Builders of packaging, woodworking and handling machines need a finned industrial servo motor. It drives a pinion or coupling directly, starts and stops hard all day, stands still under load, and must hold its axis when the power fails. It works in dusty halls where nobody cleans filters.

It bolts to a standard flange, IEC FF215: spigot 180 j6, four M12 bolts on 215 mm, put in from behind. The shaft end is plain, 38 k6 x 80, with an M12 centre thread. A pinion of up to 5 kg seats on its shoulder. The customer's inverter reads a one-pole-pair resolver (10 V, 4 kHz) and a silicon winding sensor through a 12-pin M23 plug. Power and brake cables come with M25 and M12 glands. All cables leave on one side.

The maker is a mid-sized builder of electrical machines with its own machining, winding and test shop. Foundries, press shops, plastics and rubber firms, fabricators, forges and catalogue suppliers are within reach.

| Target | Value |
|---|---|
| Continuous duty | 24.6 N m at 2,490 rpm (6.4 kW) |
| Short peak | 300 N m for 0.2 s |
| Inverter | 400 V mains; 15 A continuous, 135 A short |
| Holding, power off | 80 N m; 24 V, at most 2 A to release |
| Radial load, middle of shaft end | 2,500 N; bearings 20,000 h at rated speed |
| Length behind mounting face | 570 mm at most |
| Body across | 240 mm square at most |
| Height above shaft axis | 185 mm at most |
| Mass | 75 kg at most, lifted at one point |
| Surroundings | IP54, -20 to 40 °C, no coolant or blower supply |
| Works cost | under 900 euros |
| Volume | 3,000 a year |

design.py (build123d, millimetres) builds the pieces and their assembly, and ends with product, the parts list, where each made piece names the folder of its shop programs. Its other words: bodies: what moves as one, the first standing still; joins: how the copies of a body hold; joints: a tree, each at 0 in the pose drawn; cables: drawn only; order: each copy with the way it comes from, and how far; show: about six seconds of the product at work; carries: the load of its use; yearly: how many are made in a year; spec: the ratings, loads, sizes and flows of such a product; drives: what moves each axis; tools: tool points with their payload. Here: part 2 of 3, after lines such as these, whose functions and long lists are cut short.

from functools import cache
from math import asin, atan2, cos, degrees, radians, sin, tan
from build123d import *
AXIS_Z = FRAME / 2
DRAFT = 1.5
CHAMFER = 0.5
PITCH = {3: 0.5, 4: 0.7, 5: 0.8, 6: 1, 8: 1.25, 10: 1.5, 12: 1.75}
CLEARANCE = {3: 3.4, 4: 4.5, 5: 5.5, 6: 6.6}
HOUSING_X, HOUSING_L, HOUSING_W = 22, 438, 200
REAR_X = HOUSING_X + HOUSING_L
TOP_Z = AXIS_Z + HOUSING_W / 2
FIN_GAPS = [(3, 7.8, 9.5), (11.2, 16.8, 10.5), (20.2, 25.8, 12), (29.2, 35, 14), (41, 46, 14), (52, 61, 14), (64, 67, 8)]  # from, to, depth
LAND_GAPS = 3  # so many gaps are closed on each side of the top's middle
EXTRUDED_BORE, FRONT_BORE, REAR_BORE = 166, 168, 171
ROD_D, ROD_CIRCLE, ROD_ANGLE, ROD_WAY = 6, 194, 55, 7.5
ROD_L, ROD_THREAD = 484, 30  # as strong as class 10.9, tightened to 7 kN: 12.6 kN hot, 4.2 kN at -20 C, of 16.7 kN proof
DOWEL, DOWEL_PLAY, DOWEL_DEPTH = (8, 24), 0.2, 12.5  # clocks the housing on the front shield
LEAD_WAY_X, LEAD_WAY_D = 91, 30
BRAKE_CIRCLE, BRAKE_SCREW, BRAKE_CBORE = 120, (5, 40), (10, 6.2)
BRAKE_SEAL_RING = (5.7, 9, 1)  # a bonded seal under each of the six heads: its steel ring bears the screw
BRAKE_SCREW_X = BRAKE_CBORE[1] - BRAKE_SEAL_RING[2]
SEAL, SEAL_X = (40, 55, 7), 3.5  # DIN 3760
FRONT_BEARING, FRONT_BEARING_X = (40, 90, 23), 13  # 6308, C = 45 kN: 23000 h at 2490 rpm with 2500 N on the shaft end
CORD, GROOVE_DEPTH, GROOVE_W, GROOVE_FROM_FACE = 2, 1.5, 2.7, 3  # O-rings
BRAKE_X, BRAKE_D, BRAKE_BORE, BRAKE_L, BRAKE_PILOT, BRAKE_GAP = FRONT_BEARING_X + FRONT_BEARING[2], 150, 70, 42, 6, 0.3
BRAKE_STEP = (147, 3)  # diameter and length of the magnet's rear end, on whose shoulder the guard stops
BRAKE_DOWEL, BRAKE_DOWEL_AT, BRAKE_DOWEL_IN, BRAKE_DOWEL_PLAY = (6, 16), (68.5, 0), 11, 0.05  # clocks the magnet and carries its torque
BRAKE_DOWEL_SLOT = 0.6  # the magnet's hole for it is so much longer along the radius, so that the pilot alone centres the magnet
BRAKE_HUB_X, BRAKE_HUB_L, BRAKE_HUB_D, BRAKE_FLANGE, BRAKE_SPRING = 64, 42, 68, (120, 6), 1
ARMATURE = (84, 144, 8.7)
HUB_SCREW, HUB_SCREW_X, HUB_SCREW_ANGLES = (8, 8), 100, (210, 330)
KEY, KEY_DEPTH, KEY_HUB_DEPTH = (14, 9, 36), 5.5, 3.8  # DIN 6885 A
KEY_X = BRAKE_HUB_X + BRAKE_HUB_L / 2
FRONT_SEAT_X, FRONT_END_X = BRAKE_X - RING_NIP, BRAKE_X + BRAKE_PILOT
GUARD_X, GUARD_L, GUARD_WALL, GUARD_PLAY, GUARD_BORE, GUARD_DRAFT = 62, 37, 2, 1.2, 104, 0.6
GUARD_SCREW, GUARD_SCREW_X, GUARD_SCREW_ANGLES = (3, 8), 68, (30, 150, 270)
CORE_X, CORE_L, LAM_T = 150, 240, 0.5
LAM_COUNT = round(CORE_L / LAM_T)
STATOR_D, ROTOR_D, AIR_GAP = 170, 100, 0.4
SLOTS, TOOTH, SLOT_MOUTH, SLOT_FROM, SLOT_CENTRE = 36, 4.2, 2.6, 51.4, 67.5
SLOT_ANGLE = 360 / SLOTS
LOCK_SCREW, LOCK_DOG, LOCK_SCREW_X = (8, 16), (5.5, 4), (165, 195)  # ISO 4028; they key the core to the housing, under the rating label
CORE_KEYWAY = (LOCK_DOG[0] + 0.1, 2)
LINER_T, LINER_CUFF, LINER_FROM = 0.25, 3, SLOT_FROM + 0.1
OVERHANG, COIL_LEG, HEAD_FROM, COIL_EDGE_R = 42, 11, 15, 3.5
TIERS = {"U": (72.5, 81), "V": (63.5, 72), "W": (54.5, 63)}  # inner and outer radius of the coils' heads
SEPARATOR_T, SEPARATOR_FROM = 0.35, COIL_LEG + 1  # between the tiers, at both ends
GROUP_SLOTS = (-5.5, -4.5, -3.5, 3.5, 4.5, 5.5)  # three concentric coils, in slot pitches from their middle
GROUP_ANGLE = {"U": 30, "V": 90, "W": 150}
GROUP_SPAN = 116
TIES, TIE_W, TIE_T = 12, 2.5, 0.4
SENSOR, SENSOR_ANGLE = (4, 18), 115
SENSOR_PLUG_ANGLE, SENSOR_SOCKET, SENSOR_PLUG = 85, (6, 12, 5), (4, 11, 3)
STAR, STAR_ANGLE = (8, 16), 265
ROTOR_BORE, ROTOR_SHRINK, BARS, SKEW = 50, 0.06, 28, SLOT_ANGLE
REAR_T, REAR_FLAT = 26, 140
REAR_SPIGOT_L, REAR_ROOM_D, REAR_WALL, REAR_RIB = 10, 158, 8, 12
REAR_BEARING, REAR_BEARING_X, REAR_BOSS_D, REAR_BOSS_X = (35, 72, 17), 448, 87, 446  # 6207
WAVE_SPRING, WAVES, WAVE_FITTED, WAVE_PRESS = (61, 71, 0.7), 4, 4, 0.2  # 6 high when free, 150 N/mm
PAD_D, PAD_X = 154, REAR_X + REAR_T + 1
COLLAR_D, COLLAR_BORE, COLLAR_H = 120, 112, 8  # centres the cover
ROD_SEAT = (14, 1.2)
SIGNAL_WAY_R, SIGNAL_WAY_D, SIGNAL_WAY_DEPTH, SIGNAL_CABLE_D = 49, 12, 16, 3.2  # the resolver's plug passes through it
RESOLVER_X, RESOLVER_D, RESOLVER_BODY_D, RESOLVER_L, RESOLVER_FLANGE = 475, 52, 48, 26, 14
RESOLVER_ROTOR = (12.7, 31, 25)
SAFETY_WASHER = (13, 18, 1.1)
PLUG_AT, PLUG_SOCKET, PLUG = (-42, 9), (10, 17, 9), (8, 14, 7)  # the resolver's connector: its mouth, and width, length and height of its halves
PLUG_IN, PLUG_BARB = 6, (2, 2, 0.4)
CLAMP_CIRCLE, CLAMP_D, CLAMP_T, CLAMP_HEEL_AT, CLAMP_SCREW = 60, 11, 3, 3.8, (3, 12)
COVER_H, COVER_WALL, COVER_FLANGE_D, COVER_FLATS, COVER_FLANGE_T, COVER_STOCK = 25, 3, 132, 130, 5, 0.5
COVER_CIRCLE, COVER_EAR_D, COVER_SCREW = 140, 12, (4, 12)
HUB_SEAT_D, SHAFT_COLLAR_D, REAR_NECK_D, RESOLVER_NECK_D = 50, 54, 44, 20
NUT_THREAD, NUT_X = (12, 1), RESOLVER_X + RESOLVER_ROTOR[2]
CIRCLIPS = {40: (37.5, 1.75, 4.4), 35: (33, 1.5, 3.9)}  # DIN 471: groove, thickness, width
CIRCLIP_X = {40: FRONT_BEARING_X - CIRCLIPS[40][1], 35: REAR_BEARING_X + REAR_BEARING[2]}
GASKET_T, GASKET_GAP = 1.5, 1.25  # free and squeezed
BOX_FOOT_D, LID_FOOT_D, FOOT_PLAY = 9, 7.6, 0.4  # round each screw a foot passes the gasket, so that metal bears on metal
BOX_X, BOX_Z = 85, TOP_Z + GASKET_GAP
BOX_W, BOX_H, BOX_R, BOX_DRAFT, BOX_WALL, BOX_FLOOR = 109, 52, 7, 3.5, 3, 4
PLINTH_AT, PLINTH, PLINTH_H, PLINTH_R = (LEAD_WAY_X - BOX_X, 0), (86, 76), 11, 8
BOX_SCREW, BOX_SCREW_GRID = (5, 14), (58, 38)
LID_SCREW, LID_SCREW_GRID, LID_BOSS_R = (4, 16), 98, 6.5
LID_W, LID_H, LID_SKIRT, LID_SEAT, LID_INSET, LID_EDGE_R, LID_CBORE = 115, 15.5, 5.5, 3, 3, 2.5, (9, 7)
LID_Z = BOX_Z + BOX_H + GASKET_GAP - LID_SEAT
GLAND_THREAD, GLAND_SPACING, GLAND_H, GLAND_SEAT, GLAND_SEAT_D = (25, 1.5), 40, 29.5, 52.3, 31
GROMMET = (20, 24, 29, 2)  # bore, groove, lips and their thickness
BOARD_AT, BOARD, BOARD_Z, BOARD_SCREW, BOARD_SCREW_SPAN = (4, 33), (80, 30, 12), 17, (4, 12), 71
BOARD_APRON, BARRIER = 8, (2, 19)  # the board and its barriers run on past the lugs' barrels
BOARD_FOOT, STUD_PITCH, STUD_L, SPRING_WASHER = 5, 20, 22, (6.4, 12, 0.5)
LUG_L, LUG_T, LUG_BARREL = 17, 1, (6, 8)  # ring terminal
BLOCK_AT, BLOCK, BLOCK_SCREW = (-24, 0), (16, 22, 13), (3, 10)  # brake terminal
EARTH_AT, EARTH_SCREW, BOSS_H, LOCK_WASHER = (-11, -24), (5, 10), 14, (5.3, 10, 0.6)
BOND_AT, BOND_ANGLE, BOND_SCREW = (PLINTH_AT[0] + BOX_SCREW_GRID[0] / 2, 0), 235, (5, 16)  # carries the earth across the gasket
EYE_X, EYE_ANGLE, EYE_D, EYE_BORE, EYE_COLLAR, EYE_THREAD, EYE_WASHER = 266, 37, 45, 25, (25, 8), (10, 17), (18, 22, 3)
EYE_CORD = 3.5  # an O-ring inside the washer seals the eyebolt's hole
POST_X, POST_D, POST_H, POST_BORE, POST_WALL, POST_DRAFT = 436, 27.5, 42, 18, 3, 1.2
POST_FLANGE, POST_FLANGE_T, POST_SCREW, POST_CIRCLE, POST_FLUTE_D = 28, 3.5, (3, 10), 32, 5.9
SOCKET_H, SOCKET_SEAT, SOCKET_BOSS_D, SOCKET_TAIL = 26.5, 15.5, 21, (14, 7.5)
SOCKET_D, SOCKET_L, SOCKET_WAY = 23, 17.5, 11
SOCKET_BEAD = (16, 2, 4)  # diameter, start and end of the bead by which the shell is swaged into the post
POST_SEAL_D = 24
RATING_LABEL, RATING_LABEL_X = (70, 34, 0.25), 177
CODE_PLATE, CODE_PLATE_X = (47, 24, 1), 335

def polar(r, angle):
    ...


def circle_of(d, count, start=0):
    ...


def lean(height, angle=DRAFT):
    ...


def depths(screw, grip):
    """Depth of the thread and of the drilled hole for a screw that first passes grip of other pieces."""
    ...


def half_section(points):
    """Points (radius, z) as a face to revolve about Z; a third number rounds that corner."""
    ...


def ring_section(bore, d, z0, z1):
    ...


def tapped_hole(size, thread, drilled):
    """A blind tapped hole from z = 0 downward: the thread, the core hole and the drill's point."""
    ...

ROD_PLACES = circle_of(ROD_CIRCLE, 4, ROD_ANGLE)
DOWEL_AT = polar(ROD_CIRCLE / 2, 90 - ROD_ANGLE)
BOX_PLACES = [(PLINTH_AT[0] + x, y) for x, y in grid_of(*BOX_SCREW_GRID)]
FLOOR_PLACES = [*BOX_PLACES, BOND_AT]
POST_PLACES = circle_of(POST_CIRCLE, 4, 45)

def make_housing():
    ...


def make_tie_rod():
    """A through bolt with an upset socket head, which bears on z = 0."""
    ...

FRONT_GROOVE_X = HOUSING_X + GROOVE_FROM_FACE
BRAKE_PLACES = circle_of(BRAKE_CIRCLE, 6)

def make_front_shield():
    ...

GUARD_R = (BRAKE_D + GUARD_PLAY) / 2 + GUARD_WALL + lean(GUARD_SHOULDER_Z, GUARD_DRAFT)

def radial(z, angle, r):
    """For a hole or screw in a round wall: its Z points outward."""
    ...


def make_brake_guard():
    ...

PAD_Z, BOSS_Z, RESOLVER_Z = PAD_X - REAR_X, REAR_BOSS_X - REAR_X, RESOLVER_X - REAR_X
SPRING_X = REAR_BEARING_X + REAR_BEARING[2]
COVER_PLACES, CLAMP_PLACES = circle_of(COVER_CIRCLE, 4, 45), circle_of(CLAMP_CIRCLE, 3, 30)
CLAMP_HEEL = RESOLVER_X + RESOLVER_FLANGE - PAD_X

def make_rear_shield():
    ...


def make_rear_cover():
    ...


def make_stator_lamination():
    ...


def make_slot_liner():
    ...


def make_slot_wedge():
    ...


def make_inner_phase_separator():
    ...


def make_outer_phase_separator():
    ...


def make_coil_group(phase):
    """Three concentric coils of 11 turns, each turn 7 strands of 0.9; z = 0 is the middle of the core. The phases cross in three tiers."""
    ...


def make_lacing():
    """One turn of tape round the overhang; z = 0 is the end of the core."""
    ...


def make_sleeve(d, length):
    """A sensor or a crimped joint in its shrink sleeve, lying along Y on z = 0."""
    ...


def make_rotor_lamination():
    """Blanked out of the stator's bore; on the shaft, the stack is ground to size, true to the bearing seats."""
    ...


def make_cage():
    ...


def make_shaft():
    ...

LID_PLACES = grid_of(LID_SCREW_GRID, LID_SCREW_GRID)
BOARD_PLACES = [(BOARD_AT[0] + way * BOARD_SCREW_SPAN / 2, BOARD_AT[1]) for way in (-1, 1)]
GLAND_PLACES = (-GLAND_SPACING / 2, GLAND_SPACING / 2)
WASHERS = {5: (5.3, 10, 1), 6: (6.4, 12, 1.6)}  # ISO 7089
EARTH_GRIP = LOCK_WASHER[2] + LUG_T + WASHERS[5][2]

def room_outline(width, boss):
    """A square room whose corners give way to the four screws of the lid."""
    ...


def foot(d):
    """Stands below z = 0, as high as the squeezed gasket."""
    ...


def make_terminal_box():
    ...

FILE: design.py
@cache
def lid_body():
    corner = (LID_W - LID_SCREW_GRID) / 2
    with BuildPart() as part:
        with BuildSketch(Plane.XY.offset(LID_SKIRT)):
            RectangleRounded(LID_W - 2 * LID_INSET, LID_W - 2 * LID_INSET, corner - LID_INSET)
        extrude(amount=LID_H - LID_SKIRT, taper=2 * DRAFT)
        fillet(part.faces().sort_by(Axis.Z)[-1].edges(), LID_EDGE_R)
        with Locations(*[(x, y, 0) for x, y in LID_PLACES]):
            add(lid_boss(corner))
        with BuildSketch():
            RectangleRounded(LID_W, LID_W, corner)
        extrude(amount=LID_SKIRT, taper=DRAFT)
        with Locations(*[(x, y, LID_H - LID_CBORE[1]) for x, y in LID_PLACES]):
            Cone(LID_CBORE[0] / 2 - lean(LID_CBORE[1], 2 * DRAFT), LID_CBORE[0] / 2, LID_CBORE[1], align=(Align.CENTER, Align.CENTER, Align.MIN), mode=Mode.SUBTRACT)
    return part.part


def lid_boss(radius):
    with BuildPart() as boss:
        revolve(half_section([(0, 0), (radius - 0.1, 0), (radius - 0.1 - lean(LID_H), LID_H, 1), (0, LID_H)]), Axis.Z)
    return boss.part


def make_lid():
    with BuildPart() as part:
        add(lid_body())
        with BuildSketch():
            RectangleRounded(BOX_W + 1.2, BOX_W + 1.2, BOX_R - 1)
        extrude(amount=LID_SEAT, taper=2 * DRAFT, mode=Mode.SUBTRACT)
        with BuildSketch(Plane.XY.offset(LID_SEAT)):
            add(room_outline(BOX_W - 2 * BOX_WALL, LID_BOSS_R + 0.5))
        extrude(amount=LID_H - LID_SEAT - BOX_WALL, taper=2 * DRAFT, mode=Mode.SUBTRACT)
        fillet(part.faces().filter_by(Plane.XY).filter_by_position(Axis.Z, LID_H - BOX_WALL, LID_H - BOX_WALL).edges(), 0.6)
        with Locations(*[(x, y, LID_SEAT) for x, y in LID_PLACES]):
            add(foot(LID_FOOT_D))
        with Locations(*[(x, y, LID_SEAT - GASKET_GAP) for x, y in LID_PLACES]):
            hole, height = CLEARANCE[LID_SCREW[0]] / 2, LID_H - LID_CBORE[1] - LID_SEAT + GASKET_GAP
            Cone(hole + lean(height, 2 * DRAFT), hole, height, align=(Align.CENTER, Align.CENTER, Align.MIN), mode=Mode.SUBTRACT)
    return part.part


def make_lid_gasket():
    with BuildPart() as part:
        with BuildSketch():
            RectangleRounded(BOX_W, BOX_W, (BOX_W - LID_SCREW_GRID) / 2)
            add(room_outline(BOX_W - 2 * BOX_WALL - 2, LID_BOSS_R + 0.5), mode=Mode.SUBTRACT)
            with Locations(*LID_PLACES):
                Circle((LID_FOOT_D + FOOT_PLAY) / 2, mode=Mode.SUBTRACT)
        extrude(amount=GASKET_T)
    return part.part


def make_box_gasket():
    with BuildPart() as part:
        with BuildSketch():
            RectangleRounded(PLINTH[0] - 4, 2 * FIN_GAPS[LAND_GAPS][0] - 2, 5)
            Circle(LEAD_WAY_D / 2, mode=Mode.SUBTRACT)
            with Locations(*[(x - PLINTH_AT[0], y) for x, y in FLOOR_PLACES]):
                Circle((BOX_FOOT_D + FOOT_PLAY) / 2, mode=Mode.SUBTRACT)
        extrude(amount=GASKET_T)
    return part.part


# ---------------------------------------------------------------- labels


def make_label(length, width, thickness):
    with BuildPart() as part:
        with BuildSketch():
            RectangleRounded(length, width, 2)
        extrude(amount=thickness)
    return part.part


def make_rating_label():
    return make_label(*RATING_LABEL)


def make_code_plate():
    return make_label(*CODE_PLATE)


# ---------------------------------------------------------------- bought parts

CAP_HEADS = {3: (5.5, 2.5), 4: (7, 3), 5: (8.5, 4)}  # ISO 4762: head and key
NUT_M6, THIN_NUT = (10, 5.2), (18, 6)  # across flats, height
BUTTON_HEAD = (5.7, 1.65, 2)  # ISO 7380 M3: across, high, key
GLAND_GRIP, REDUCER, REDUCER_KNURL = 7, (29, 3.5), 48  # length of the thread; flange and its teeth


def make_screw(size, length):
    head, key = CAP_HEADS[size]
    tip, r = 0.12 * size, size / 2
    with BuildPart() as part:
        revolve(half_section([(0, -length), (r - tip, -length), (r, tip - length), (r, 0), (head / 2, 0), (head / 2, 0.9 * size), (head / 2 - 0.08 * size, size), (0, size)]), Axis.Z)
        with BuildSketch(Plane.XY.offset(size)):
            RegularPolygon(key / 2, 6, major_radius=False)
        extrude(amount=-0.55 * size, mode=Mode.SUBTRACT)
    return part.part


def spanner_flats(flats, z):
    """What is cut from a round body, above z, to leave a hexagon."""
    with BuildSketch(Plane.XY.offset(z)) as sketch:
        Circle(flats)
        RegularPolygon(flats / 2, 6, major_radius=False, mode=Mode.SUBTRACT)
    return sketch.sketch


def make_nut(size, flats, height):
    corner, face, edge = flats / 2 / cos(radians(30)) + 0.05, flats / 2 - 0.05, 0.06 * flats
    with BuildPart() as part:
        revolve(half_section([(size / 2, 0), (face, 0), (corner, edge), (corner, height - edge), (face, height), (size / 2, height)]), Axis.Z)
        extrude(spanner_flats(flats, 0), height, mode=Mode.SUBTRACT)
    return part.part


def make_button_screw(size, length):
    head, height, key = BUTTON_HEAD
    tip, r = 0.12 * size, size / 2
    with BuildPart() as part:
        revolve(half_section([(0, -length), (r - tip, -length), (r, tip - length), (r, 0), (head / 2, 0), (head / 2, 0.25), (head / 2 - 0.25, 0.66), (key * 0.6, height), (0, height)]), Axis.Z)
        with BuildSketch(Plane.XY.offset(height)):
            RegularPolygon(key / 2, 6, major_radius=False)
        extrude(amount=-1, mode=Mode.SUBTRACT)
    return part.part


def make_set_screw(size, length):
    """z = 0 is its top."""
    with BuildPart() as part:
        revolve(half_section([(0, -length), (size / 2 - 0.6, -length), (size / 2, 0.6 - length), (size / 2, 0), (0, 0)]), Axis.Z)
        with BuildSketch():
            RegularPolygon(size / 4, 6, major_radius=False)
        extrude(amount=-0.4 * size, mode=Mode.SUBTRACT)
    return part.part


def make_dowel(d, length):
    with BuildPart() as part:
        Cylinder(d / 2, length, align=(Align.CENTER, Align.CENTER, Align.MIN))
        chamfer(part.edges().filter_by(GeomType.CIRCLE), d / 10)
    return part.part


def make_lock_screw():
    """z = 0 is the tip of its dog point."""
    (size, length), (dog, dog_l) = LOCK_SCREW, LOCK_DOG
    with BuildPart() as part:
        revolve(half_section([(0, 0), (dog / 2, 0), (dog / 2, dog_l), (size / 2, dog_l + 1), (size / 2, length - 0.6), (size / 2 - 0.6, length), (0, length)]), Axis.Z)
        with BuildSketch(Plane.XY.offset(length)):
            RegularPolygon(2, 6, major_radius=False)
        extrude(amount=-5, mode=Mode.SUBTRACT)
    return part.part


def make_ring(bore, d, height):
    with BuildPart() as part:
        revolve(ring_section(bore, d, 0, height), Axis.Z)
    return part.part


def make_o_ring(bore, cord=CORD):
    with BuildPart() as part:
        Torus((bore + cord) / 2, cord / 2)
    return part.part


def make_inner_ring(bore, d, width):
    r, land, track = bore / 2, (bore + 0.3 * (d - bore)) / 2, (bore + d) / 4
    with BuildPart() as part:
        revolve(half_section([(r + 1, 0), (land, 0), (land, width), (r + 1, width), (r, width - 1), (r, 1)]), Axis.Z)
        with Locations((0, 0, width / 2)):
            Torus(track, 0.155 * (d - bore) + 0.02, mode=Mode.SUBTRACT)
    return part.part


def make_outer_ring(bore, d, width):
    """With the path of its balls, and the two shields, which lie below the faces."""
    r, land, lip, track = d / 2, (d - 0.28 * (d - bore)) / 2, (bore + 0.3 * (d - bore)) / 2 + 0.05, (bore + d) / 4
    with BuildPart() as part:
        revolve(half_section([(lip, 0.6), (land, 0.6), (land, 0), (r - 1, 0), (r, 1), (r, width - 1), (r - 1, width), (land, width), (land, width - 0.6), (lip, width - 0.6)]), Axis.Z)
        with Locations((0, 0, width / 2)):
            Torus(track, 0.155 * (d - bore))
    return part.part


def make_circlip(d):
    groove, thickness, width = CIRCLIPS[d]
    with BuildPart() as part:
        with BuildSketch():
            with Locations((0, -width / 5)):
                Circle(groove / 2 + 0.8 * width)
            with Locations((-4.5, groove / 2 + 2.5), (4.5, groove / 2 + 2.5)):
                Circle(3.2)
                Circle(1.25, mode=Mode.SUBTRACT)
            Circle(groove / 2, mode=Mode.SUBTRACT)
            Rectangle(3, d, align=(Align.CENTER, Align.MIN), mode=Mode.SUBTRACT)
        extrude(amount=thickness)
    return part.part


def make_shaft_seal():
    bore, d, width = SEAL
    r, lip = d / 2, bore / 2 - 0.2
    with BuildPart() as part:
        revolve(half_section([(r, 0), (r, width), (r - 1.8, width), (r - 1.8, 1.8), (lip + 3, 1.8), (lip + 3, width - 1), (lip + 1, width - 1), (lip, width - 2), (lip + 1.2, 1.8), (lip + 1.2, 0)]), Axis.Z)
    return part.part


def make_wave_spring():
    bore, d, thickness = WAVE_SPRING
    rise = (WAVE_FITTED + WAVE_PRESS - thickness) / 2
    rims = [Spline(*[(*polar(r, a), rise * (1 + cos(radians(WAVES * a)))) for a in range(0, 360, 10)], periodic=True).edge() for r in (bore / 2, d / 2)]
    with BuildPart() as part:
        add(Solid.extrude(Face.make_surface_from_curves(*rims), (0, 0, thickness)))
    return part.part


def make_key():
    with BuildPart() as part:
        with BuildSketch():
            SlotOverall(KEY[2], KEY[0])
        extrude(amount=KEY[1])
    return part.part


BRAKE_THREAD, GUARD_THREAD = depths(BRAKE_SCREW, BRAKE_X - BRAKE_SCREW_X), depths(GUARD_SCREW, GUARD_WALL)
GUARD_HOLES = [radial(GUARD_SCREW_X - BRAKE_X, angle, BRAKE_D / 2) for angle in GUARD_SCREW_ANGLES]
HUB_HOLES = [radial(HUB_SCREW_X - BRAKE_HUB_X, angle, BRAKE_HUB_D / 2) for angle in HUB_SCREW_ANGLES]


def make_brake_magnet():
    """Its ground back is also the front bearing's retainer."""
    bore, r, step, shoulder = BRAKE_BORE / 2, BRAKE_D / 2, BRAKE_STEP[0] / 2, BRAKE_L - BRAKE_STEP[1]
    with BuildPart() as part:
        revolve(half_section([(bore, 0), (r - 1, 0), (r, 1), (r, shoulder), (step, shoulder), (step, BRAKE_L - 1), (step - 1, BRAKE_L), (r - 10, BRAKE_L), (r - 10, BRAKE_L - 1),
                              (ARMATURE[0] / 2 + 10, BRAKE_L - 1), (ARMATURE[0] / 2 + 10, BRAKE_L), (bore, BRAKE_L)]), Axis.Z)
        with Locations(*[Pos(x, y) * Rot(180, 0, 0) for x, y in BRAKE_PLACES]):
            add(tapped_hole(BRAKE_SCREW[0], *BRAKE_THREAD), mode=Mode.SUBTRACT)
        with BuildSketch():
            with Locations(BRAKE_DOWEL_AT):
                SlotCenterToCenter(BRAKE_DOWEL_SLOT, BRAKE_DOWEL[0] + BRAKE_DOWEL_PLAY)
        extrude(amount=BRAKE_DOWEL[1] - BRAKE_DOWEL_IN + 1, mode=Mode.SUBTRACT)
        chamfer(part.faces().sort_by(Axis.Z)[0].inner_wires().sort_by_distance((*BRAKE_DOWEL_AT, 0))[0].edges(), CHAMFER)
        with Locations(*GUARD_HOLES):
            add(tapped_hole(GUARD_SCREW[0], *GUARD_THREAD), mode=Mode.SUBTRACT)
    return part.part


def make_brake_armature():
    """Hub, flat spring and armature plate, drawn released."""
    bore, hub, flange = (HUB_SEAT_D + 0.02) / 2, BRAKE_HUB_D / 2, BRAKE_FLANGE[0] / 2
    inner, outer, face = ARMATURE[0] / 2, ARMATURE[1] / 2, BRAKE_X + BRAKE_L + BRAKE_GAP - BRAKE_HUB_X
    plate = face + ARMATURE[2]
    web, back = plate + BRAKE_SPRING, plate + BRAKE_SPRING + BRAKE_FLANGE[1]
    with BuildPart() as part:
        revolve(half_section([(bore, 0), (hub, 0), (hub, web), (inner + 4, web), (inner + 4, plate), (inner, plate), (inner, face), (outer, face), (outer, plate), (flange - 4, plate),
                              (flange - 4, web), (flange, web), (flange, back), (hub, back), (hub, BRAKE_HUB_L), (bore + 1, BRAKE_HUB_L), (bore, BRAKE_HUB_L - 1)]), Axis.Z)
        Box(KEY[0] + 0.02, HUB_SEAT_D / 2 + KEY_HUB_DEPTH, BRAKE_HUB_L, align=(Align.CENTER, Align.MIN, Align.MIN), mode=Mode.SUBTRACT)
        with Locations(*HUB_HOLES):
            Hole(HUB_SCREW[0] / 2, hub / 2)
    return part.part


def make_resolver_stator():
    bore = RESOLVER_ROTOR[1] / 2 + 0.4
    with BuildPart() as part:
        revolve(half_section([(bore, 0), (RESOLVER_D / 2, 0), (RESOLVER_D / 2, RESOLVER_FLANGE), (RESOLVER_BODY_D / 2, RESOLVER_FLANGE), (RESOLVER_BODY_D / 2, RESOLVER_L), (bore, RESOLVER_L)]), Axis.Z)
    return part.part


def make_resolver_clamp():
    """A synchro clamp. It rocks on a narrow heel outboard of its screw, with air under the screw, so that
    half of the screw's pull goes through its nose (-X) into the resolver's flange, wherever that lies in its tolerance."""
    with BuildPart() as part:
        Cylinder(CLAMP_D / 2, CLAMP_HEEL + CLAMP_T, align=(Align.CENTER, Align.CENTER, Align.MIN))
        with Locations((CLAMP_HEEL_AT, 0)):
            Box(CLAMP_D, CLAMP_D, CLAMP_HEEL, align=(Align.MAX, Align.CENTER, Align.MIN), mode=Mode.SUBTRACT)
        Hole(CLEARANCE[CLAMP_SCREW[0]] / 2)
    return part.part


def make_cable_bush():
    """Slit along one side, it closes round the resolver's cable once the plug is through the rear shield; its flange stands on z = 0."""
    bore, r, length = SIGNAL_CABLE_D / 2, SIGNAL_WAY_D / 2, PAD_Z - REAR_T + REAR_WALL
    with BuildPart() as part:
        revolve(half_section([(bore, -length), (r - 0.5, -length), (r, 1 - length), (r, 0), (r + 0.8, 0), (r + 0.8, 1), (bore, 1)]), Axis.Z)
    return part.part


def make_socket(socket, plug):
    """Lies on z = 0, with its mouth at y = 0."""
    room = make_plug(socket, plug)
    with BuildPart() as part:
        Box(*socket, align=(Align.CENTER, Align.MIN, Align.MIN))
        add(room, mode=Mode.SUBTRACT)
    return part.part


def make_plug(socket, plug):
    """Its ramped barb keys it, and latches in the socket's wall."""
    (width, length, height), top = PLUG_BARB, (socket[2] + plug[2]) / 2
    with BuildPart() as part:
        with Locations((0, PLUG_IN, socket[2] / 2)):
            Box(*plug, align=(Align.CENTER, Align.MAX, Align.CENTER))
        with BuildSketch(Plane.YZ):
            Polygon((PLUG_IN / 2, top), (PLUG_IN / 2 + length, top), (PLUG_IN / 2, top + height), align=None)
        extrude(amount=width / 2, both=True)
    return part.part


def make_eyebolt():
    (collar, collar_h), (size, length) = EYE_COLLAR, EYE_THREAD
    with BuildPart() as part:
        revolve(half_section([(0, -length), (size / 2 - 1, -length), (size / 2, 1 - length), (size / 2, 0), (collar / 2, 0), (collar / 2, collar_h - 2, 3), (collar / 4, collar_h + 1), (0, collar_h + 1)]), Axis.Z)
        with Locations((0, 0, EYE_D / 2 + 0.2)):
            Torus((EYE_D + EYE_BORE) / 4, (EYE_D - EYE_BORE) / 4, rotation=(90, 0, 0))
    return part.part


def make_power_gland():
    thread = GLAND_THREAD[0] / 2
    with BuildPart() as part:
        revolve(half_section([(10, -GLAND_GRIP), (thread, -GLAND_GRIP), (thread, 0), (15, 0), (15, 2), (17, 2.6), (17, 7.4), (15, 8), (14, 8), (14, 15), (15, 15), (17, 15.6),
                              (17, 22), (16.3, 23), (16.3, 35, 4.5), (10, 35)]), Axis.Z)
        extrude(spanner_flats(31, 1), 21.5, mode=Mode.SUBTRACT)
    return part.part


def make_reducer():
    with BuildPart() as part:
        revolve(half_section([(6, -GLAND_GRIP), (GLAND_THREAD[0] / 2, -GLAND_GRIP), (GLAND_THREAD[0] / 2, 0), (REDUCER[0] / 2, 0), (REDUCER[0] / 2, REDUCER[1], 1), (6, REDUCER[1])]), Axis.Z)
        with BuildSketch():
            with PolarLocations(REDUCER[0] / 2, REDUCER_KNURL):
                RegularPolygon(0.5, 4)
        extrude(amount=REDUCER[1], mode=Mode.SUBTRACT)
    return part.part


def make_brake_gland():
    with BuildPart() as part:
        revolve(half_section([(4.5, -GLAND_GRIP), (6, -GLAND_GRIP), (6, 0), (7.8, 0), (8.8, 0.4), (8.8, 3.6), (7.8, 4), (7, 4), (7, 9), (7.8, 9), (8.8, 9.4),
                              (8.8, 14.5), (8.3, 15.5), (8.3, 22, 2.5), (4.5, 22)]), Axis.Z)
        extrude(spanner_flats(16, 0), 15, mode=Mode.SUBTRACT)
    return part.part


def make_gland_seal(d, length):
    """The rubber insert, with the blanking disc that it is shipped with."""
    with BuildPart() as part:
        Cylinder(d / 2, length, align=(Align.CENTER, Align.CENTER, Align.MAX))
    return part.part


def make_socket_bead():
    d, start, end = SOCKET_BEAD
    with BuildPart() as part:
        revolve(ring_section(SOCKET_WAY, d, -end, -start), Axis.Z)
    return part.part


def make_connector_post():
    """The angled receptacle's body, fluted for its screws."""
    roof, bead = POST_H - POST_WALL, make_socket_bead()
    with BuildPart() as part:
        revolve(half_section([(0, POST_FLANGE_T), (POST_D / 2, POST_FLANGE_T), (POST_D / 2 - lean(POST_H - POST_FLANGE_T, POST_DRAFT), POST_H, 0.8), (0, POST_H)]), Axis.Z)
        with Locations(Pos(0, -SOCKET_SEAT, SOCKET_H) * Rot(90, 0, 0)):
            Cylinder(SOCKET_BOSS_D / 2, SOCKET_SEAT, align=(Align.CENTER, Align.CENTER, Align.MAX))
            Hole(SOCKET_TAIL[0] / 2, SOCKET_SEAT)
            add(bead, mode=Mode.SUBTRACT)
        with Locations(*[(x, y, POST_H) for x, y in POST_PLACES]):
            Hole(POST_FLUTE_D / 2)
        with BuildSketch():
            RectangleRounded(POST_FLANGE, POST_FLANGE, POST_FLANGE / 2 - POST_PLACES[0][0])
            with Locations(*POST_PLACES):
                Circle(CLEARANCE[POST_SCREW[0]] / 2, mode=Mode.SUBTRACT)
        extrude(amount=POST_FLANGE_T)
        revolve(half_section([(0, 0), (POST_BORE / 2, 0), (POST_BORE / 2 - lean(roof, 1), roof, 1.5), (0, roof)]), Axis.Z, mode=Mode.SUBTRACT)
    return part.part


def make_socket_shell():
    tail, grip, r, way = SOCKET_TAIL[0] / 2, SOCKET_TAIL[1], SOCKET_D / 2, SOCKET_WAY / 2
    with BuildPart() as part:
        revolve(half_section([(way, -grip), (tail, -grip), (tail, 0), (12.3, 0), (12.3, 4, 0.8), (r - 0.7, 4), (r - 0.7, 5.5), (r - 0.3, 6), (r - 0.3, SOCKET_L - 0.6),
                              (r - 0.9, SOCKET_L), (9.7, SOCKET_L), (9.7, SOCKET_L - 6), (9, SOCKET_L - 6), (9, SOCKET_L - 7), (9.7, SOCKET_L - 7), (9.7, 2), (way, 2)]), Axis.Z)
        add(make_socket_bead())
        with Locations((0, 9.2, SOCKET_L - 6)):
            Box(2, 1.6, 5, align=(Align.CENTER, Align.CENTER, Align.MIN))
    return part.part


def make_socket_insert():
    with BuildPart() as part:
        revolve(half_section([(0, -SOCKET_TAIL[1]), (SOCKET_WAY / 2, -SOCKET_TAIL[1]), (SOCKET_WAY / 2, 2), (9.7, 2), (9.7, SOCKET_L - 7), (0, SOCKET_L - 7)]), Axis.Z)
        with BuildSketch(Plane.XY.offset(SOCKET_L - 7)):
            with Locations(*circle_of(13, 9, 90), *circle_of(5, 3, 90)):
                Circle(0.5)
        extrude(amount=5.5)
    return part.part


def make_grommet():
    bore, groove, lips, t = GROMMET
    with BuildPart() as part:
        revolve(half_section([(bore / 2, -t, 1), (lips / 2, -t, 1), (lips / 2, 0), (groove / 2, 0), (groove / 2, BOX_FLOOR), (lips / 2, BOX_FLOOR), (lips / 2, BOX_FLOOR + t, 1), (bore / 2, BOX_FLOOR + t, 1)]), Axis.Z)
    return part.part


def make_terminal_board():
    """With three moulded-in M6 studs along X; each stands with its lugs in a bay of its own, wide enough for a socket wrench."""
    length, width, height = BOARD
    with BuildPart() as part:
        with Locations((0, -BOARD_APRON / 2)):
            Box(3 * STUD_PITCH + BARRIER[0], width, height, align=(Align.CENTER, Align.CENTER, Align.MIN))
            with GridLocations(STUD_PITCH, 0, 4, 1):
                Box(BARRIER[0], width, height + BARRIER[1], align=(Align.CENTER, Align.CENTER, Align.MIN))
        with BuildSketch():
            RectangleRounded(length, width - BOARD_APRON, 4)
            with GridLocations(BOARD_SCREW_SPAN, 0, 2, 1):
                Circle(CLEARANCE[BOARD_SCREW[0]] / 2, mode=Mode.SUBTRACT)
        extrude(amount=BOARD_FOOT)
    return part.part


def make_terminal_stud():
    with BuildPart() as part:
        revolve(half_section([(0, 0), (6, 0), (6, 3), (3, 3), (3, STUD_L - 0.6), (2.4, STUD_L), (0, STUD_L)]), Axis.Z)
    return part.part


def make_ring_terminal(size):
    """The eye is at the origin, the barrel points along +X."""
    d, length = LUG_BARREL
    with BuildPart() as part:
        with BuildSketch():
            Circle(5.5)
            Rectangle(LUG_L - length + 2, d - 1, align=(Align.MIN, Align.CENTER))
            Circle(WASHERS[size][0] / 2, mode=Mode.SUBTRACT)
        extrude(amount=LUG_T)
        with Locations((LUG_L - length / 2, 0, d / 2)):
            Cylinder(d / 2, length, rotation=(0, 90, 0))
    return part.part


def make_brake_terminal():
    length, width, height = BLOCK
    with BuildPart() as part:
        Box(length, width, height, align=(Align.CENTER, Align.CENTER, Align.MIN))
        with Locations((0, 0, height)):
            CounterBoreHole(CLEARANCE[BLOCK_SCREW[0]] / 2, 3.1, height - BOARD_FOOT)
            with GridLocations(8, 14, 2, 2):
                Hole(2, 3)
        with Locations(*[Pos(way * length / 2, y, 5) * Rot(0, way * 90, 0) for way in (1, -1) for y in (-7, 7)]):
            Hole(1.6, 4)
    return part.part


# ---------------------------------------------------------------- places


def on_axis(x, angle=0, across=(0, 0), forward=False):
    """For a piece whose Z lies along the motor at x, turned by angle; forward: its Z points to the flange."""
    return Plane.YZ.offset(x).location * Pos(across[0], across[1] + AXIS_Z) * Rot(0, 0, angle) * Rot(180 * forward, 0, 0)


def in_box(x, y, z):
    return Pos(BOX_X + x, y, BOX_Z + z)


def spot(x, r, angle):
    """The point at radius r and that angle about the axis."""
    y, z = polar(r, angle)
    return [x, y, AXIS_Z + z]


SIDEWAYS = Rot(90, 0, 0)
CORE_END_X, CORE_MID_X = CORE_X + CORE_L, CORE_X + CORE_L / 2
FRONT_HEAD_X, REAR_HEAD_X = CORE_X - OVERHANG, CORE_END_X + OVERHANG
SLOT_ANGLES = [(k + 0.5) * SLOT_ANGLE for k in range(SLOTS)]
TIE_ANGLES = [(3 * k + 1) * SLOT_ANGLE for k in range(TIES)]
TIER_R = {phase: (inner + outer) / 2 for phase, (inner, outer) in TIERS.items()}
ROD_SEAT_X = REAR_X + REAR_T - ROD_SEAT[1]
GUARD_SCREW_R = GUARD_R - lean(GUARD_SCREW_X - GUARD_X - BUTTON_HEAD[0] / 2, GUARD_DRAFT)
SENSOR_CONNECTOR = on_axis(REAR_HEAD_X, SENSOR_PLUG_ANGLE) * Pos(TIER_R["V"], 0)
RESOLVER_CONNECTOR = on_axis(PAD_X, 180, PLUG_AT)
STUD_Z = BOARD_Z + BOARD[2]
LUG_Z = STUD_Z + 3
STUDS = [(BOARD_AT[0] + k * STUD_PITCH, BOARD_AT[1]) for k in (-1, 0, 1)]
NUT_Z = LUG_Z + LUG_T + WASHERS[6][2] + SPRING_WASHER[2]  # the lower nut keeps the motor's lug; the supply's goes between it and the upper washer
UPPER_Z = NUT_Z + NUT_M6[1]
EARTH_POINTS = [in_box(*EARTH_AT, BOSS_H), in_box(*BOND_AT, BOX_FLOOR) * Rot(0, 0, BOND_ANGLE)]
POWER_GLAND = in_box(GLAND_PLACES[1], -GLAND_SEAT, GLAND_H) * SIDEWAYS
BRAKE_GLAND = in_box(GLAND_PLACES[0], -GLAND_SEAT, GLAND_H) * SIDEWAYS
SOCKET = Pos(POST_X, -SOCKET_SEAT, TOP_Z + SOCKET_H) * SIDEWAYS
SOCKET_BACK_Y = SOCKET_TAIL[1] - SOCKET_SEAT

if __name__ == "__main__":
    stator_sheet, rotor_sheet, liner, wedge, lacing = make_stator_lamination(), make_rotor_lamination(), make_slot_liner(), make_slot_wedge(), make_lacing()
    coils = {phase: make_coil_group(phase) for phase in TIERS}
    rod, nut, washer, stud, lug, clamp = make_tie_rod(), make_nut(6, *NUT_M6), make_ring(*WASHERS[6]), make_terminal_stud(), make_ring_terminal(6), make_resolver_clamp()
    lock_washer, earth_lug, earth_washer = make_ring(*LOCK_WASHER), make_ring_terminal(5), make_ring(*WASHERS[5])
    screw, button_screw, ring, lock_screw, hub_screw = cache(make_screw), cache(make_button_screw), cache(make_ring), make_lock_screw(), make_set_screw(*HUB_SCREW)
    inner_separator, outer_separator = make_inner_phase_separator(), make_outer_phase_separator()
    assembly = Compound(children=[
        on_axis(HOUSING_X) * make_housing(),  # Housing-1
        on_axis(0) * make_front_shield(),  # Front shield-1
        on_axis(REAR_X) * make_rear_shield(),  # Rear shield-1
        *[on_axis(ROD_SEAT_X, across=p) * washer for p in ROD_PLACES],  # Tie rod washer
        *[on_axis(ROD_SEAT_X + WASHERS[6][2], across=p) * rod for p in ROD_PLACES],  # Tie rod
        on_axis(HOUSING_X - DOWEL[1] / 2, across=DOWEL_AT) * make_dowel(*DOWEL),  # Dowel-1

        on_axis(FRONT_GROOVE_X + GROOVE_W / 2) * make_o_ring(FRONT_BORE - 2 * GROOVE_DEPTH),  # Front O-ring-1
        on_axis(REAR_X - GROOVE_FROM_FACE - GROOVE_W / 2) * make_o_ring(REAR_BORE - 2 * GROOVE_DEPTH),  # Rear O-ring-1
        *[on_axis(CORE_X + k * LAM_T) * stator_sheet for k in range(LAM_COUNT)],  # Stator lamination
        *[Pos(x, 0, AXIS_Z + STATOR_D / 2 - CORE_KEYWAY[1]) * lock_screw for x in LOCK_SCREW_X],  # Stator lock screw
        *[on_axis(CORE_X - LINER_CUFF, angle) * liner for angle in SLOT_ANGLES],  # Slot liner
        *[on_axis(CORE_X - LINER_CUFF, angle) * wedge for angle in SLOT_ANGLES],  # Slot wedge
        *[on_axis(CORE_MID_X, GROUP_ANGLE["U"] + turn) * coils["U"] for turn in (0, 180)],  # Winding U
        *[on_axis(CORE_MID_X, GROUP_ANGLE["V"] + turn) * coils["V"] for turn in (0, 180)],  # Winding V
        *[on_axis(CORE_MID_X, GROUP_ANGLE["W"] + turn) * coils["W"] for turn in (0, 180)],  # Winding W
        *[on_axis(x, forward=x == CORE_X) * Pos(0, 0, SEPARATOR_FROM) * outer_separator for x in (CORE_X, CORE_END_X)],  # Outer phase separator
        *[on_axis(x, forward=x == CORE_X) * Pos(0, 0, SEPARATOR_FROM) * inner_separator for x in (CORE_X, CORE_END_X)],  # Inner phase separator
        *[on_axis(x, angle, forward=x == CORE_X) * lacing for x in (CORE_X, CORE_END_X) for angle in TIE_ANGLES],  # Lacing
        on_axis(FRONT_HEAD_X, STAR_ANGLE, forward=True) * Pos(TIER_R["V"], 0) * make_sleeve(*STAR),  # Star point-1
        on_axis(REAR_HEAD_X, SENSOR_ANGLE) * Pos(TIER_R["V"], 0) * make_sleeve(*SENSOR),  # Temperature sensor-1
        SENSOR_CONNECTOR * make_socket(SENSOR_SOCKET, SENSOR_PLUG),  # Sensor socket-1
        SENSOR_CONNECTOR * make_plug(SENSOR_SOCKET, SENSOR_PLUG),  # Sensor plug-1
        on_axis(0) * make_shaft(),  # Shaft-1
        *[on_axis(CORE_X + k * LAM_T, SKEW * (k + 0.5) / LAM_COUNT) * rotor_sheet for k in range(LAM_COUNT)],  # Rotor lamination
        on_axis(CORE_X) * make_cage(),  # Cage-1
        on_axis(SEAL_X) * make_shaft_seal(),  # Shaft seal-1
        on_axis(FRONT_BEARING_X) * make_inner_ring(*FRONT_BEARING),  # Front bearing inner ring-1
        on_axis(FRONT_BEARING_X) * make_outer_ring(*FRONT_BEARING),  # Front bearing outer ring-1
        on_axis(CIRCLIP_X[40]) * make_circlip(40),  # Front circlip-1
        on_axis(FRONT_SEAT_X - BRAKE_DOWEL_IN, across=BRAKE_DOWEL_AT) * make_dowel(*BRAKE_DOWEL),  # Brake dowel-1
        on_axis(BRAKE_X) * make_brake_magnet(),  # Brake magnet-1
        on_axis(BRAKE_HUB_X) * make_brake_armature(),  # Brake armature-1
        *[on_axis(0) * radial(HUB_SCREW_X, angle, HUB_SEAT_D / 2 + HUB_SCREW[1]) * hub_screw for angle in HUB_SCREW_ANGLES],  # Hub screw
        Pos(KEY_X, 0, AXIS_Z + HUB_SEAT_D / 2 - KEY_DEPTH) * make_key(),  # Brake key-1
        on_axis(GUARD_X) * make_brake_guard(),  # Brake guard-1
        *[on_axis(0) * radial(GUARD_SCREW_X, angle, GUARD_SCREW_R) * button_screw(*GUARD_SCREW) for angle in GUARD_SCREW_ANGLES],  # Guard screw
        *[on_axis(BRAKE_SCREW_X, across=p) * ring(*BRAKE_SEAL_RING) for p in BRAKE_PLACES],  # Brake screw seal
        *[on_axis(BRAKE_SCREW_X, across=p, forward=True) * screw(*BRAKE_SCREW) for p in BRAKE_PLACES],  # Brake screw
        on_axis(REAR_BEARING_X) * make_inner_ring(*REAR_BEARING),  # Rear bearing inner ring-1
        on_axis(REAR_BEARING_X) * make_outer_ring(*REAR_BEARING),  # Rear bearing outer ring-1
        on_axis(CIRCLIP_X[35]) * make_circlip(35),  # Rear circlip-1
        on_axis(SPRING_X - WAVE_PRESS) * make_wave_spring(),  # Wave spring-1
        on_axis(RESOLVER_X) * make_resolver_stator(),  # Resolver stator-1
        on_axis(RESOLVER_X) * make_ring(*RESOLVER_ROTOR),  # Resolver rotor-1
        on_axis(NUT_X) * make_ring(*SAFETY_WASHER),  # Resolver lock washer-1
        on_axis(NUT_X + SAFETY_WASHER[2]) * make_nut(NUT_THREAD[0], *THIN_NUT),  # Resolver nut-1
        *[on_axis(PAD_X, degrees(atan2(y, x)), (x, y)) * clamp for x, y in CLAMP_PLACES],  # Resolver clamp
        *[on_axis(PAD_X + CLAMP_HEEL + CLAMP_T, across=p) * screw(*CLAMP_SCREW) for p in CLAMP_PLACES],  # Clamp screw
        on_axis(PAD_X, across=(0, SIGNAL_WAY_R)) * make_cable_bush(),  # Cable bush-1
        RESOLVER_CONNECTOR * make_socket(PLUG_SOCKET, PLUG),  # Resolver socket-1
        RESOLVER_CONNECTOR * make_plug(PLUG_SOCKET, PLUG),  # Resolver plug-1
        on_axis(PAD_X + GROOVE_FROM_FACE + GROOVE_W / 2) * make_o_ring(COLLAR_D - 2 * GROOVE_DEPTH),  # Cover O-ring-1
        on_axis(PAD_X) * make_rear_cover(),  # Rear cover-1
        *[on_axis(PAD_X + COVER_FLANGE_T, across=p) * screw(*COVER_SCREW) for p in COVER_PLACES],  # Cover screw
        Pos(POST_X, 0, TOP_Z - GROOVE_DEPTH / 2) * make_o_ring(POST_SEAL_D - 2 * CORD),  # Post O-ring-1
        Pos(POST_X, 0, TOP_Z) * make_connector_post(),  # Connector post-1
        *[Pos(POST_X + x, y, TOP_Z + POST_FLANGE_T) * button_screw(*POST_SCREW) for x, y in POST_PLACES],  # Post screw
        SOCKET * make_socket_shell(),  # Signal socket-1
        SOCKET * make_socket_insert(),  # Signal socket insert-1
        in_box(*PLINTH_AT, -(GASKET_T + GASKET_GAP) / 2) * make_box_gasket(),  # Box gasket-1
        in_box(0, 0, 0) * make_terminal_box(),  # Terminal box-1
        *[in_box(x, y, BOX_FLOOR) * screw(*BOX_SCREW) for x, y in BOX_PLACES],  # Box screw
        in_box(*PLINTH_AT, 0) * make_grommet(),  # Grommet-1
        in_box(*BOARD_AT, BOARD_Z) * make_terminal_board(),  # Terminal board-1
        *[in_box(x, y, STUD_Z) * stud for x, y in STUDS],  # Terminal stud
        *[in_box(x, y, BOARD_Z + BOARD_FOOT) * screw(*BOARD_SCREW) for x, y in BOARD_PLACES],  # Board screw
        *[in_box(x, y, LUG_Z) * Rot(0, 0, -90) * lug for x, y in STUDS],  # Ring terminal
        *[in_box(x, y, z) * washer for z in (LUG_Z + LUG_T, UPPER_Z) for x, y in STUDS],  # Terminal washer
        *[in_box(x, y, LUG_Z + LUG_T + WASHERS[6][2]) * ring(*SPRING_WASHER) for x, y in STUDS],  # Terminal spring washer
        *[in_box(x, y, z) * nut for z in (NUT_Z, UPPER_Z + WASHERS[6][2]) for x, y in STUDS],  # Terminal nut
        in_box(*BLOCK_AT, BOSS_H) * make_brake_terminal(),  # Brake terminal-1
        in_box(*BLOCK_AT, BOSS_H + BOARD_FOOT) * screw(*BLOCK_SCREW),  # Brake terminal screw-1
        *[place * lock_washer for place in EARTH_POINTS],  # Earth lock washer
        *[place * Pos(0, 0, LOCK_WASHER[2]) * earth_lug for place in EARTH_POINTS],  # Earth lug
        *[place * Pos(0, 0, LOCK_WASHER[2] + LUG_T) * earth_washer for place in EARTH_POINTS],  # Earth washer
        EARTH_POINTS[0] * Pos(0, 0, EARTH_GRIP) * screw(*EARTH_SCREW),  # Earth screw-1
        EARTH_POINTS[1] * Pos(0, 0, EARTH_GRIP) * screw(*BOND_SCREW),  # Housing earth screw-1
        POWER_GLAND * make_power_gland(),  # Power gland-1
        POWER_GLAND * Pos(0, 0, 34) * make_gland_seal(20, 14),  # Power gland seal-1
        BRAKE_GLAND * make_reducer(),  # Reducer-1
        BRAKE_GLAND * Pos(0, 0, REDUCER[1]) * make_brake_gland(),  # Brake gland-1
        BRAKE_GLAND * Pos(0, 0, REDUCER[1] + 21.5) * make_gland_seal(9, 9),  # Brake gland seal-1
        in_box(0, 0, BOX_H - (GASKET_T - GASKET_GAP) / 2) * make_lid_gasket(),  # Lid gasket-1
        Pos(BOX_X, 0, LID_Z) * make_lid(),  # Lid-1
        *[Pos(BOX_X + x, y, LID_Z + LID_H - LID_CBORE[1]) * screw(*LID_SCREW) for x, y in LID_PLACES],  # Lid screw
        Pos(EYE_X, 0, TOP_Z) * make_ring(*EYE_WASHER),  # Eyebolt washer-1
        Pos(EYE_X, 0, TOP_Z + EYE_WASHER[2] / 2) * make_o_ring(EYE_THREAD[0], EYE_CORD),  # Eyebolt O-ring-1
        Pos(EYE_X, 0, TOP_Z + EYE_WASHER[2]) * Rot(0, 0, EYE_ANGLE) * make_eyebolt(),  # Eyebolt-1
        Pos(RATING_LABEL_X, 0, TOP_Z) * make_rating_label(),  # Rating label-1
        Pos(CODE_PLATE_X, 0, TOP_Z) * make_code_plate(),  # Code plate-1
    ])


# ---------------------------------------------------------------- product


def copies(name, count):
    return [f"{name}-{k + 1}" for k in range(count)]


def made(name, material, finish=None, **more):
    return {name: {"folder": name.lower().replace(" ", "_"), "material": material, **({"finish": finish} if finish else {}), **more}}


def bought(name, what, material=None, finish=None, grams=None, **more):
    stated = {"material": material, "finish": finish, "grams": grams}
    return {name: {"bought": what, **{key: value for key, value in stated.items() if value}, **more}}


def cap_screw(name, screw, finish="zinc steel"):
    return bought(name, "ISO4762 M%dx%d" % screw, finish=finish)


def o_ring(name, bore, cord=CORD):
    return bought(name, f"ORING {bore:g}x{cord:g}", "rubber FKM", "black rubber")


def thread(male, d, pitch, start, end):
    return {"male": male, "d": d, "pitch": pitch, "from": list(start), "to": list(end)}


def radial_thread(place, size, depth):
    return thread(False, size, PITCH[size], place.position, (place * Pos(0, 0, -depth)).position)


def put(names, way=None, travel=None, **more):
    return {"put": [names] if isinstance(names, str) else names, **({"from": way, "travel": travel} if way else {}), **more}


def lead(d, colour, *points):
    return {"d": d, "finish": colour + " plastic", "through": [["frame", list(at), list(way)] for at, way in points]}


BLACK = "#1b1c1e paint"
FRONT, REAR, UP, DOWN, NEAR = [-1, 0, 0], [1, 0, 0], [0, 0, 1], [0, 0, -1], [0, -1, 0]
STATOR_SHEETS, ROTOR_SHEETS = copies("Stator lamination", LAM_COUNT), copies("Rotor lamination", LAM_COUNT)
LINERS, WEDGES, LACINGS = copies("Slot liner", SLOTS), copies("Slot wedge", SLOTS), copies("Lacing", 2 * TIES)
SLOT_GROUPS = {round((GROUP_ANGLE[phase] + 180 * k) / SLOT_ANGLE + side - 0.5) % SLOTS: f"Winding {phase}-{k + 1}" for phase in TIERS for k in (0, 1) for side in GROUP_SLOTS}
WIRE = "enamelled copper wire 0.9 mm, class H, wound and varnished"
BRAKE = "permanent-magnet holding brake 80 N m, 24 V 35 W"
RESOLVER = "brushless resolver size 21, one pole pair, 10 V 4 kHz"
BEARING_6308, BEARING_6207 = "ball bearing 6308-2Z C3 40 x 90 x 23, C 45 kN", "ball bearing 6207-2Z C3 35 x 72 x 17"
TERMINAL_BOARD = "motor terminal board, three M6 studs between barriers, 690 V 63 A"
SIGNAL_SOCKET = "angled M23 signal receptacle, 12 crimp pins, keyed, square flange 28"
CONNECTOR = "wire-to-wire connector, six poles, 2.5 mm pitch, keyed and latched, 3 A"
SENSOR_PAIR = "wire-to-wire connector, two poles, 2 mm pitch, keyed and latched, 3 A, 180 C"
M25_GLAND, M12_GLAND = "EMC cable gland M25 x 1.5", "EMC cable gland M12 x 1.5"
ZERO = (0, 0, 0)


def holding_group(angle, phases="UWV"):
    """The coil group of the first of these phases that passes that angle."""
    return next(f"Winding {phase}-{k + 1}" for phase in phases for k in (0, 1) if abs((angle - GROUP_ANGLE[phase] - 180 * k + 180) % 360 - 180) < GROUP_SPAN / 2)


def tangent(angle, way=1):
    return [0, -way * sin(radians(angle)), way * cos(radians(angle))]


def box_point(x, y, z):
    return [BOX_X + x, y, BOX_Z + z]


def outward(angle):
    return [0, *polar(1, angle)]


def phase_lead(phase, side, stud, colour):
    """Laced along the front overhang, up behind the brake's guard and through the grommet, to its ring terminal. side: where it lies among the three."""
    way, r, x, y = (1 if side >= 0 else -1), TIER_R[phase], FRONT_HEAD_X - 3.5, 3.7 * side
    start, turn = 90 - way * (45 if way > 0 else 60), 17
    rise, (lug_x, lug_y) = PLINTH_AT[0] + 6.5, STUDS[stud]
    barrel = (lug_x, lug_y - LUG_L, LUG_Z + LUG_BARREL[0] / 2)
    over = ((rise + lug_x) / 2, (y + barrel[1]) / 2 - 6, barrel[2] - 7)
    return lead(3.4, colour, (spot(FRONT_HEAD_X, r, start), list(Vector(tangent(start, way)) + Vector(FRONT) * 0.3)), ((x, y + way * turn, AXIS_Z + r - 7), [0, -way, 0.3]),
                ((x - 3, y, AXIS_Z + r + 10), [-0.1 - 0.35 * (side > 0), 0, 1]), (box_point(rise, y, -2), UP), (box_point(rise, y, 7), UP),
                (box_point(*over), [(lug_x - rise) / 15, 0.5, 1]), (box_point(*barrel), [0, 1, 0]))


def star_lead(phase, angle, way, aside=0):
    end = Vector(spot(FRONT_HEAD_X - STAR[0] / 2, TIER_R["V"] + aside, STAR_ANGLE)) - Vector(tangent(STAR_ANGLE, way)) * STAR[1] / 2
    return lead(3.4, "white", (spot(FRONT_HEAD_X, TIER_R[phase], angle), list(Vector(tangent(angle, way)) + Vector(FRONT) * 0.6)), (end, tangent(STAR_ANGLE, way)))


def jumper(phase):
    """Joins the two coil groups of a phase in series, at the rear."""
    start, x = GROUP_ANGLE[phase] + GROUP_SPAN / 2, REAR_HEAD_X - 8
    return lead(3.4, "white", *[(spot(x, TIER_R[phase], a), tangent(a)) for a in (start, start + (180 - GROUP_SPAN) / 2, start + 180 - GROUP_SPAN)])


def brake_lead(side, colour):
    """From the magnet, along the outside of the guard and through the grommet, to its terminal."""
    top, (x, y) = AXIS_Z + BRAKE_D / 2, (BLOCK_AT[0] + BLOCK[0] / 2 - 4, BLOCK_AT[1] + 7 * side)
    rise = (PLINTH_AT[0] - 5, 2 * side)
    return lead(1.8, colour, ((BRAKE_X + 13, rise[1], top), [1, 0, 0.8]), ((GUARD_X, rise[1], top + 4.5), REAR), ((BOX_X + rise[0] - 9, rise[1], top + 4.5), REAR),
                (box_point(*rise, -12), UP), (box_point(*rise, BOSS_H - 6), UP), (box_point(x + 4, y, BOSS_H + 5), FRONT), (box_point(x, y, BOSS_H + 5), FRONT))


def earth_lead():
    """From the box's earth screw, which takes the supply's protective conductor, to the housing's."""
    ends = [(place * Pos(LUG_L, 0, LOCK_WASHER[2] + LUG_BARREL[0] / 2)).position for place in EARTH_POINTS]
    return lead(3.4, "green-yellow", (ends[0], REAR), (ends[1], [*polar(-1, BOND_ANGLE), 0]))


def sensor_leads(side, colour):
    """From the sensor to its socket, and from that socket's plug up the post."""
    x, y = REAR_HEAD_X + SENSOR_SOCKET[2] / 2, 4 + 0.7 * side
    start = Vector(spot(x, TIER_R["V"] - 0.7 * side, SENSOR_ANGLE)) - Vector(tangent(SENSOR_ANGLE)) * SENSOR[1] / 2
    socket, plug = [(SENSOR_CONNECTOR * Pos(-0.7 * side, along, SENSOR_SOCKET[2] / 2)).position for along in (SENSOR_SOCKET[1], PLUG_IN - SENSOR_PLUG[1])]
    along, loop = tangent(SENSOR_PLUG_ANGLE, -1), AXIS_Z + TIER_R["V"] + 6
    return [lead(1.1, colour, (start, tangent(SENSOR_ANGLE, -1)), (socket, along)),
            lead(1.1, colour, (plug, along), ((x, y + 14, loop), UP), ((x, 11, loop + 6 + 0.7 * side), [0, -1, 0.2]), ((x, y, AXIS_Z + REAR_BORE / 2 + 1), UP),
                 ((x, y, TOP_Z + SOCKET_H - 9), UP), ((x, SOCKET_BACK_Y, TOP_Z + SOCKET_H + 0.7 * side), NEAR))]


def resolver_cables():
    """From the resolver to its socket, and from that socket's plug through the rear shield and up the post."""
    x, z, turn, post = RESOLVER_X + RESOLVER_L - 2, AXIS_Z + SIGNAL_WAY_R, 11, POST_X + 4
    plug, socket = [(RESOLVER_CONNECTOR * Pos(0, along, PLUG_SOCKET[2] / 2)).position for along in (PLUG_IN - PLUG[1], PLUG_SOCKET[1])]
    return [lead(SIGNAL_CABLE_D, "grey", (spot(x, RESOLVER_BODY_D / 2, 250), outward(250)), (spot(x - 1, 46, 235), NEAR), (socket, UP)),
            lead(SIGNAL_CABLE_D, "grey", (plug, UP), ((x, -turn, z), [0, 1, 0]), ((x - turn, 0, z), FRONT), ((POST_X + 20, 0, z), FRONT),
                 ((post, 0, z + 20), UP), ((post - 1, 3, TOP_Z + SOCKET_H - 12), UP), ((post - 2, SOCKET_BACK_Y, TOP_Z + SOCKET_H), NEAR))]


product = {
    "name": "Finned asynchronous servo motor",
    "yearly": 3000,
    "pieces": {
        **made("Housing", "aluminium 6063-T6", BLACK),
        **made("Front shield", "aluminium A356", "#85867f paint", threads=[thread(False, ROD_D, PITCH[ROD_D], (*p, 0), (*p, HOUSING_X)) for p in ROD_PLACES]),
        **made("Rear shield", "aluminium A356", BLACK),
        **made("Tie rod", "alloy steel 42CrMo4", "zinc steel", threads=[thread(True, ROD_D, PITCH[ROD_D], (0, 0, -ROD_L), (0, 0, ROD_THREAD - ROD_L))]),
        **made("Stator lamination", "electrical steel M400-50A"),
        **made("Slot liner", "PPSU", "#efe6c8 plastic"),
        **made("Slot wedge", "PPSU", "#efe6c8 plastic"),
        **made("Outer phase separator", "PPSU", "#efe6c8 plastic"),
        **made("Inner phase separator", "PPSU", "#efe6c8 plastic"),
        **made("Shaft", "steel C45", "polished steel"),
        **made("Rotor lamination", "electrical steel M400-50A"),
        **made("Cage", "aluminium A356"),
        **made("Brake guard", "PPS-GF40", "#4a3b2c plastic"),
        **made("Rear cover", "aluminium A380", BLACK),
        **made("Terminal box", "aluminium A380", BLACK),
        **made("Lid", "aluminium A380", BLACK),
        **made("Box gasket", "rubber NBR", "black rubber"),
        **made("Lid gasket", "rubber NBR", "black rubber"),
        **made("Rating label", "PET", "#e4e4e0 plastic"),
        **made("Code plate", "PET", "#2a2b2d plastic"),
        **bought("Winding U", WIRE, "copper", "copper", 1070),
        **bought("Winding V", WIRE, "copper", "copper", 1070),
        **bought("Winding W", WIRE, "copper", "copper", 1070),
        **bought("Lacing", "aramid lacing tape 2.5 mm, class H", "fabric", "#e8dcae plastic", 0.2),
        **bought("Star point", "crimp splice 16 mm2 in a glass-silk sleeve", "copper", "white plastic", 5),
        **bought("Temperature sensor", "silicon temperature sensor KTY83-110 in a sleeve, 1 mA", None, "blue plastic", 1),
        **bought("Sensor socket", SENSOR_PAIR, "PPS-GF40", "black plastic"),
        **bought("Sensor plug", SENSOR_PAIR, "PPS-GF40", "black plastic"),
        **bought("Front bearing inner ring", BEARING_6308, "bearing steel 100Cr6", "steel", 190),
        **bought("Front bearing outer ring", BEARING_6308, "bearing steel 100Cr6", "steel", 450),
        **bought("Rear bearing inner ring", BEARING_6207, "bearing steel 100Cr6", "steel", 90),
        **bought("Rear bearing outer ring", BEARING_6207, "bearing steel 100Cr6", "steel", 200),
        **bought("Wave spring", "wave washer 61 x 71 x 0.7, four waves, free height 6, 300 N at 4", "spring steel", "blackened steel", flexible=True),
        **bought("Front circlip", "circlip DIN 471 40 x 1.75", "spring steel", "blackened steel", flexible=True),
        **bought("Rear circlip", "circlip DIN 471 35 x 1.5", "spring steel", "blackened steel", flexible=True),
        **bought("Shaft seal", "radial shaft seal DIN 3760 A 40 x 55 x 7 FKM", "rubber FKM", "#5a3424 rubber", 12),
        **bought("Brake magnet", BRAKE, "steel", "zinc steel", 3200, threads=[*[thread(False, BRAKE_SCREW[0], PITCH[BRAKE_SCREW[0]], (*p, 0), (*p, BRAKE_THREAD[0])) for p in BRAKE_PLACES],
                                                                             *[radial_thread(place, GUARD_SCREW[0], GUARD_THREAD[0]) for place in GUARD_HOLES]]),
        **bought("Brake armature", BRAKE, "steel", "blackened steel", 1300, threads=[radial_thread(place, HUB_SCREW[0], (BRAKE_HUB_D - HUB_SEAT_D) / 2) for place in HUB_HOLES]),
        **bought("Hub screw", "ISO4026 M%dx%d" % HUB_SCREW),
        **bought("Brake dowel", "ISO2338 %dx%d" % BRAKE_DOWEL),
        **bought("Brake screw seal", "bonded seal 5.7 x 9 x 1, steel washer with an FKM lip", "steel", "zinc steel"),
        **bought("Brake key", "parallel key DIN 6885 A 14 x 9 x 36", "steel C45", "steel"),
        **bought("Resolver stator", RESOLVER, "steel", "aluminium", 170),
        **bought("Resolver rotor", RESOLVER, "steel", "steel", 80),
        **bought("Resolver lock washer", "serrated safety washer S 12, 13 x 18 x 1.1", "spring steel", "blackened steel"),
        **bought("Resolver socket", CONNECTOR, "PA6 V0", "black plastic"),
        **bought("Resolver plug", CONNECTOR, "PA6 V0", "black plastic"),
        **bought("Cable bush", "slit rubber cable bush 3.2 x 12 x 9", "silicone", "black rubber"),
        **bought("Resolver nut", "ISO4035 M12x1"),
        **bought("Resolver clamp", "synchro clamp for M3, with a heel", "stainless steel 303", "stainless steel"),
        **o_ring("Front O-ring", FRONT_BORE - 2 * GROOVE_DEPTH),
        **o_ring("Rear O-ring", REAR_BORE - 2 * GROOVE_DEPTH),
        **o_ring("Cover O-ring", COLLAR_D - 2 * GROOVE_DEPTH),
        **o_ring("Post O-ring", POST_SEAL_D - 2 * CORD),
        **o_ring("Eyebolt O-ring", EYE_THREAD[0], EYE_CORD),
        **bought("Dowel", "ISO2338 %dx%d" % DOWEL),
        **bought("Tie rod washer", "ISO7089 M6"),
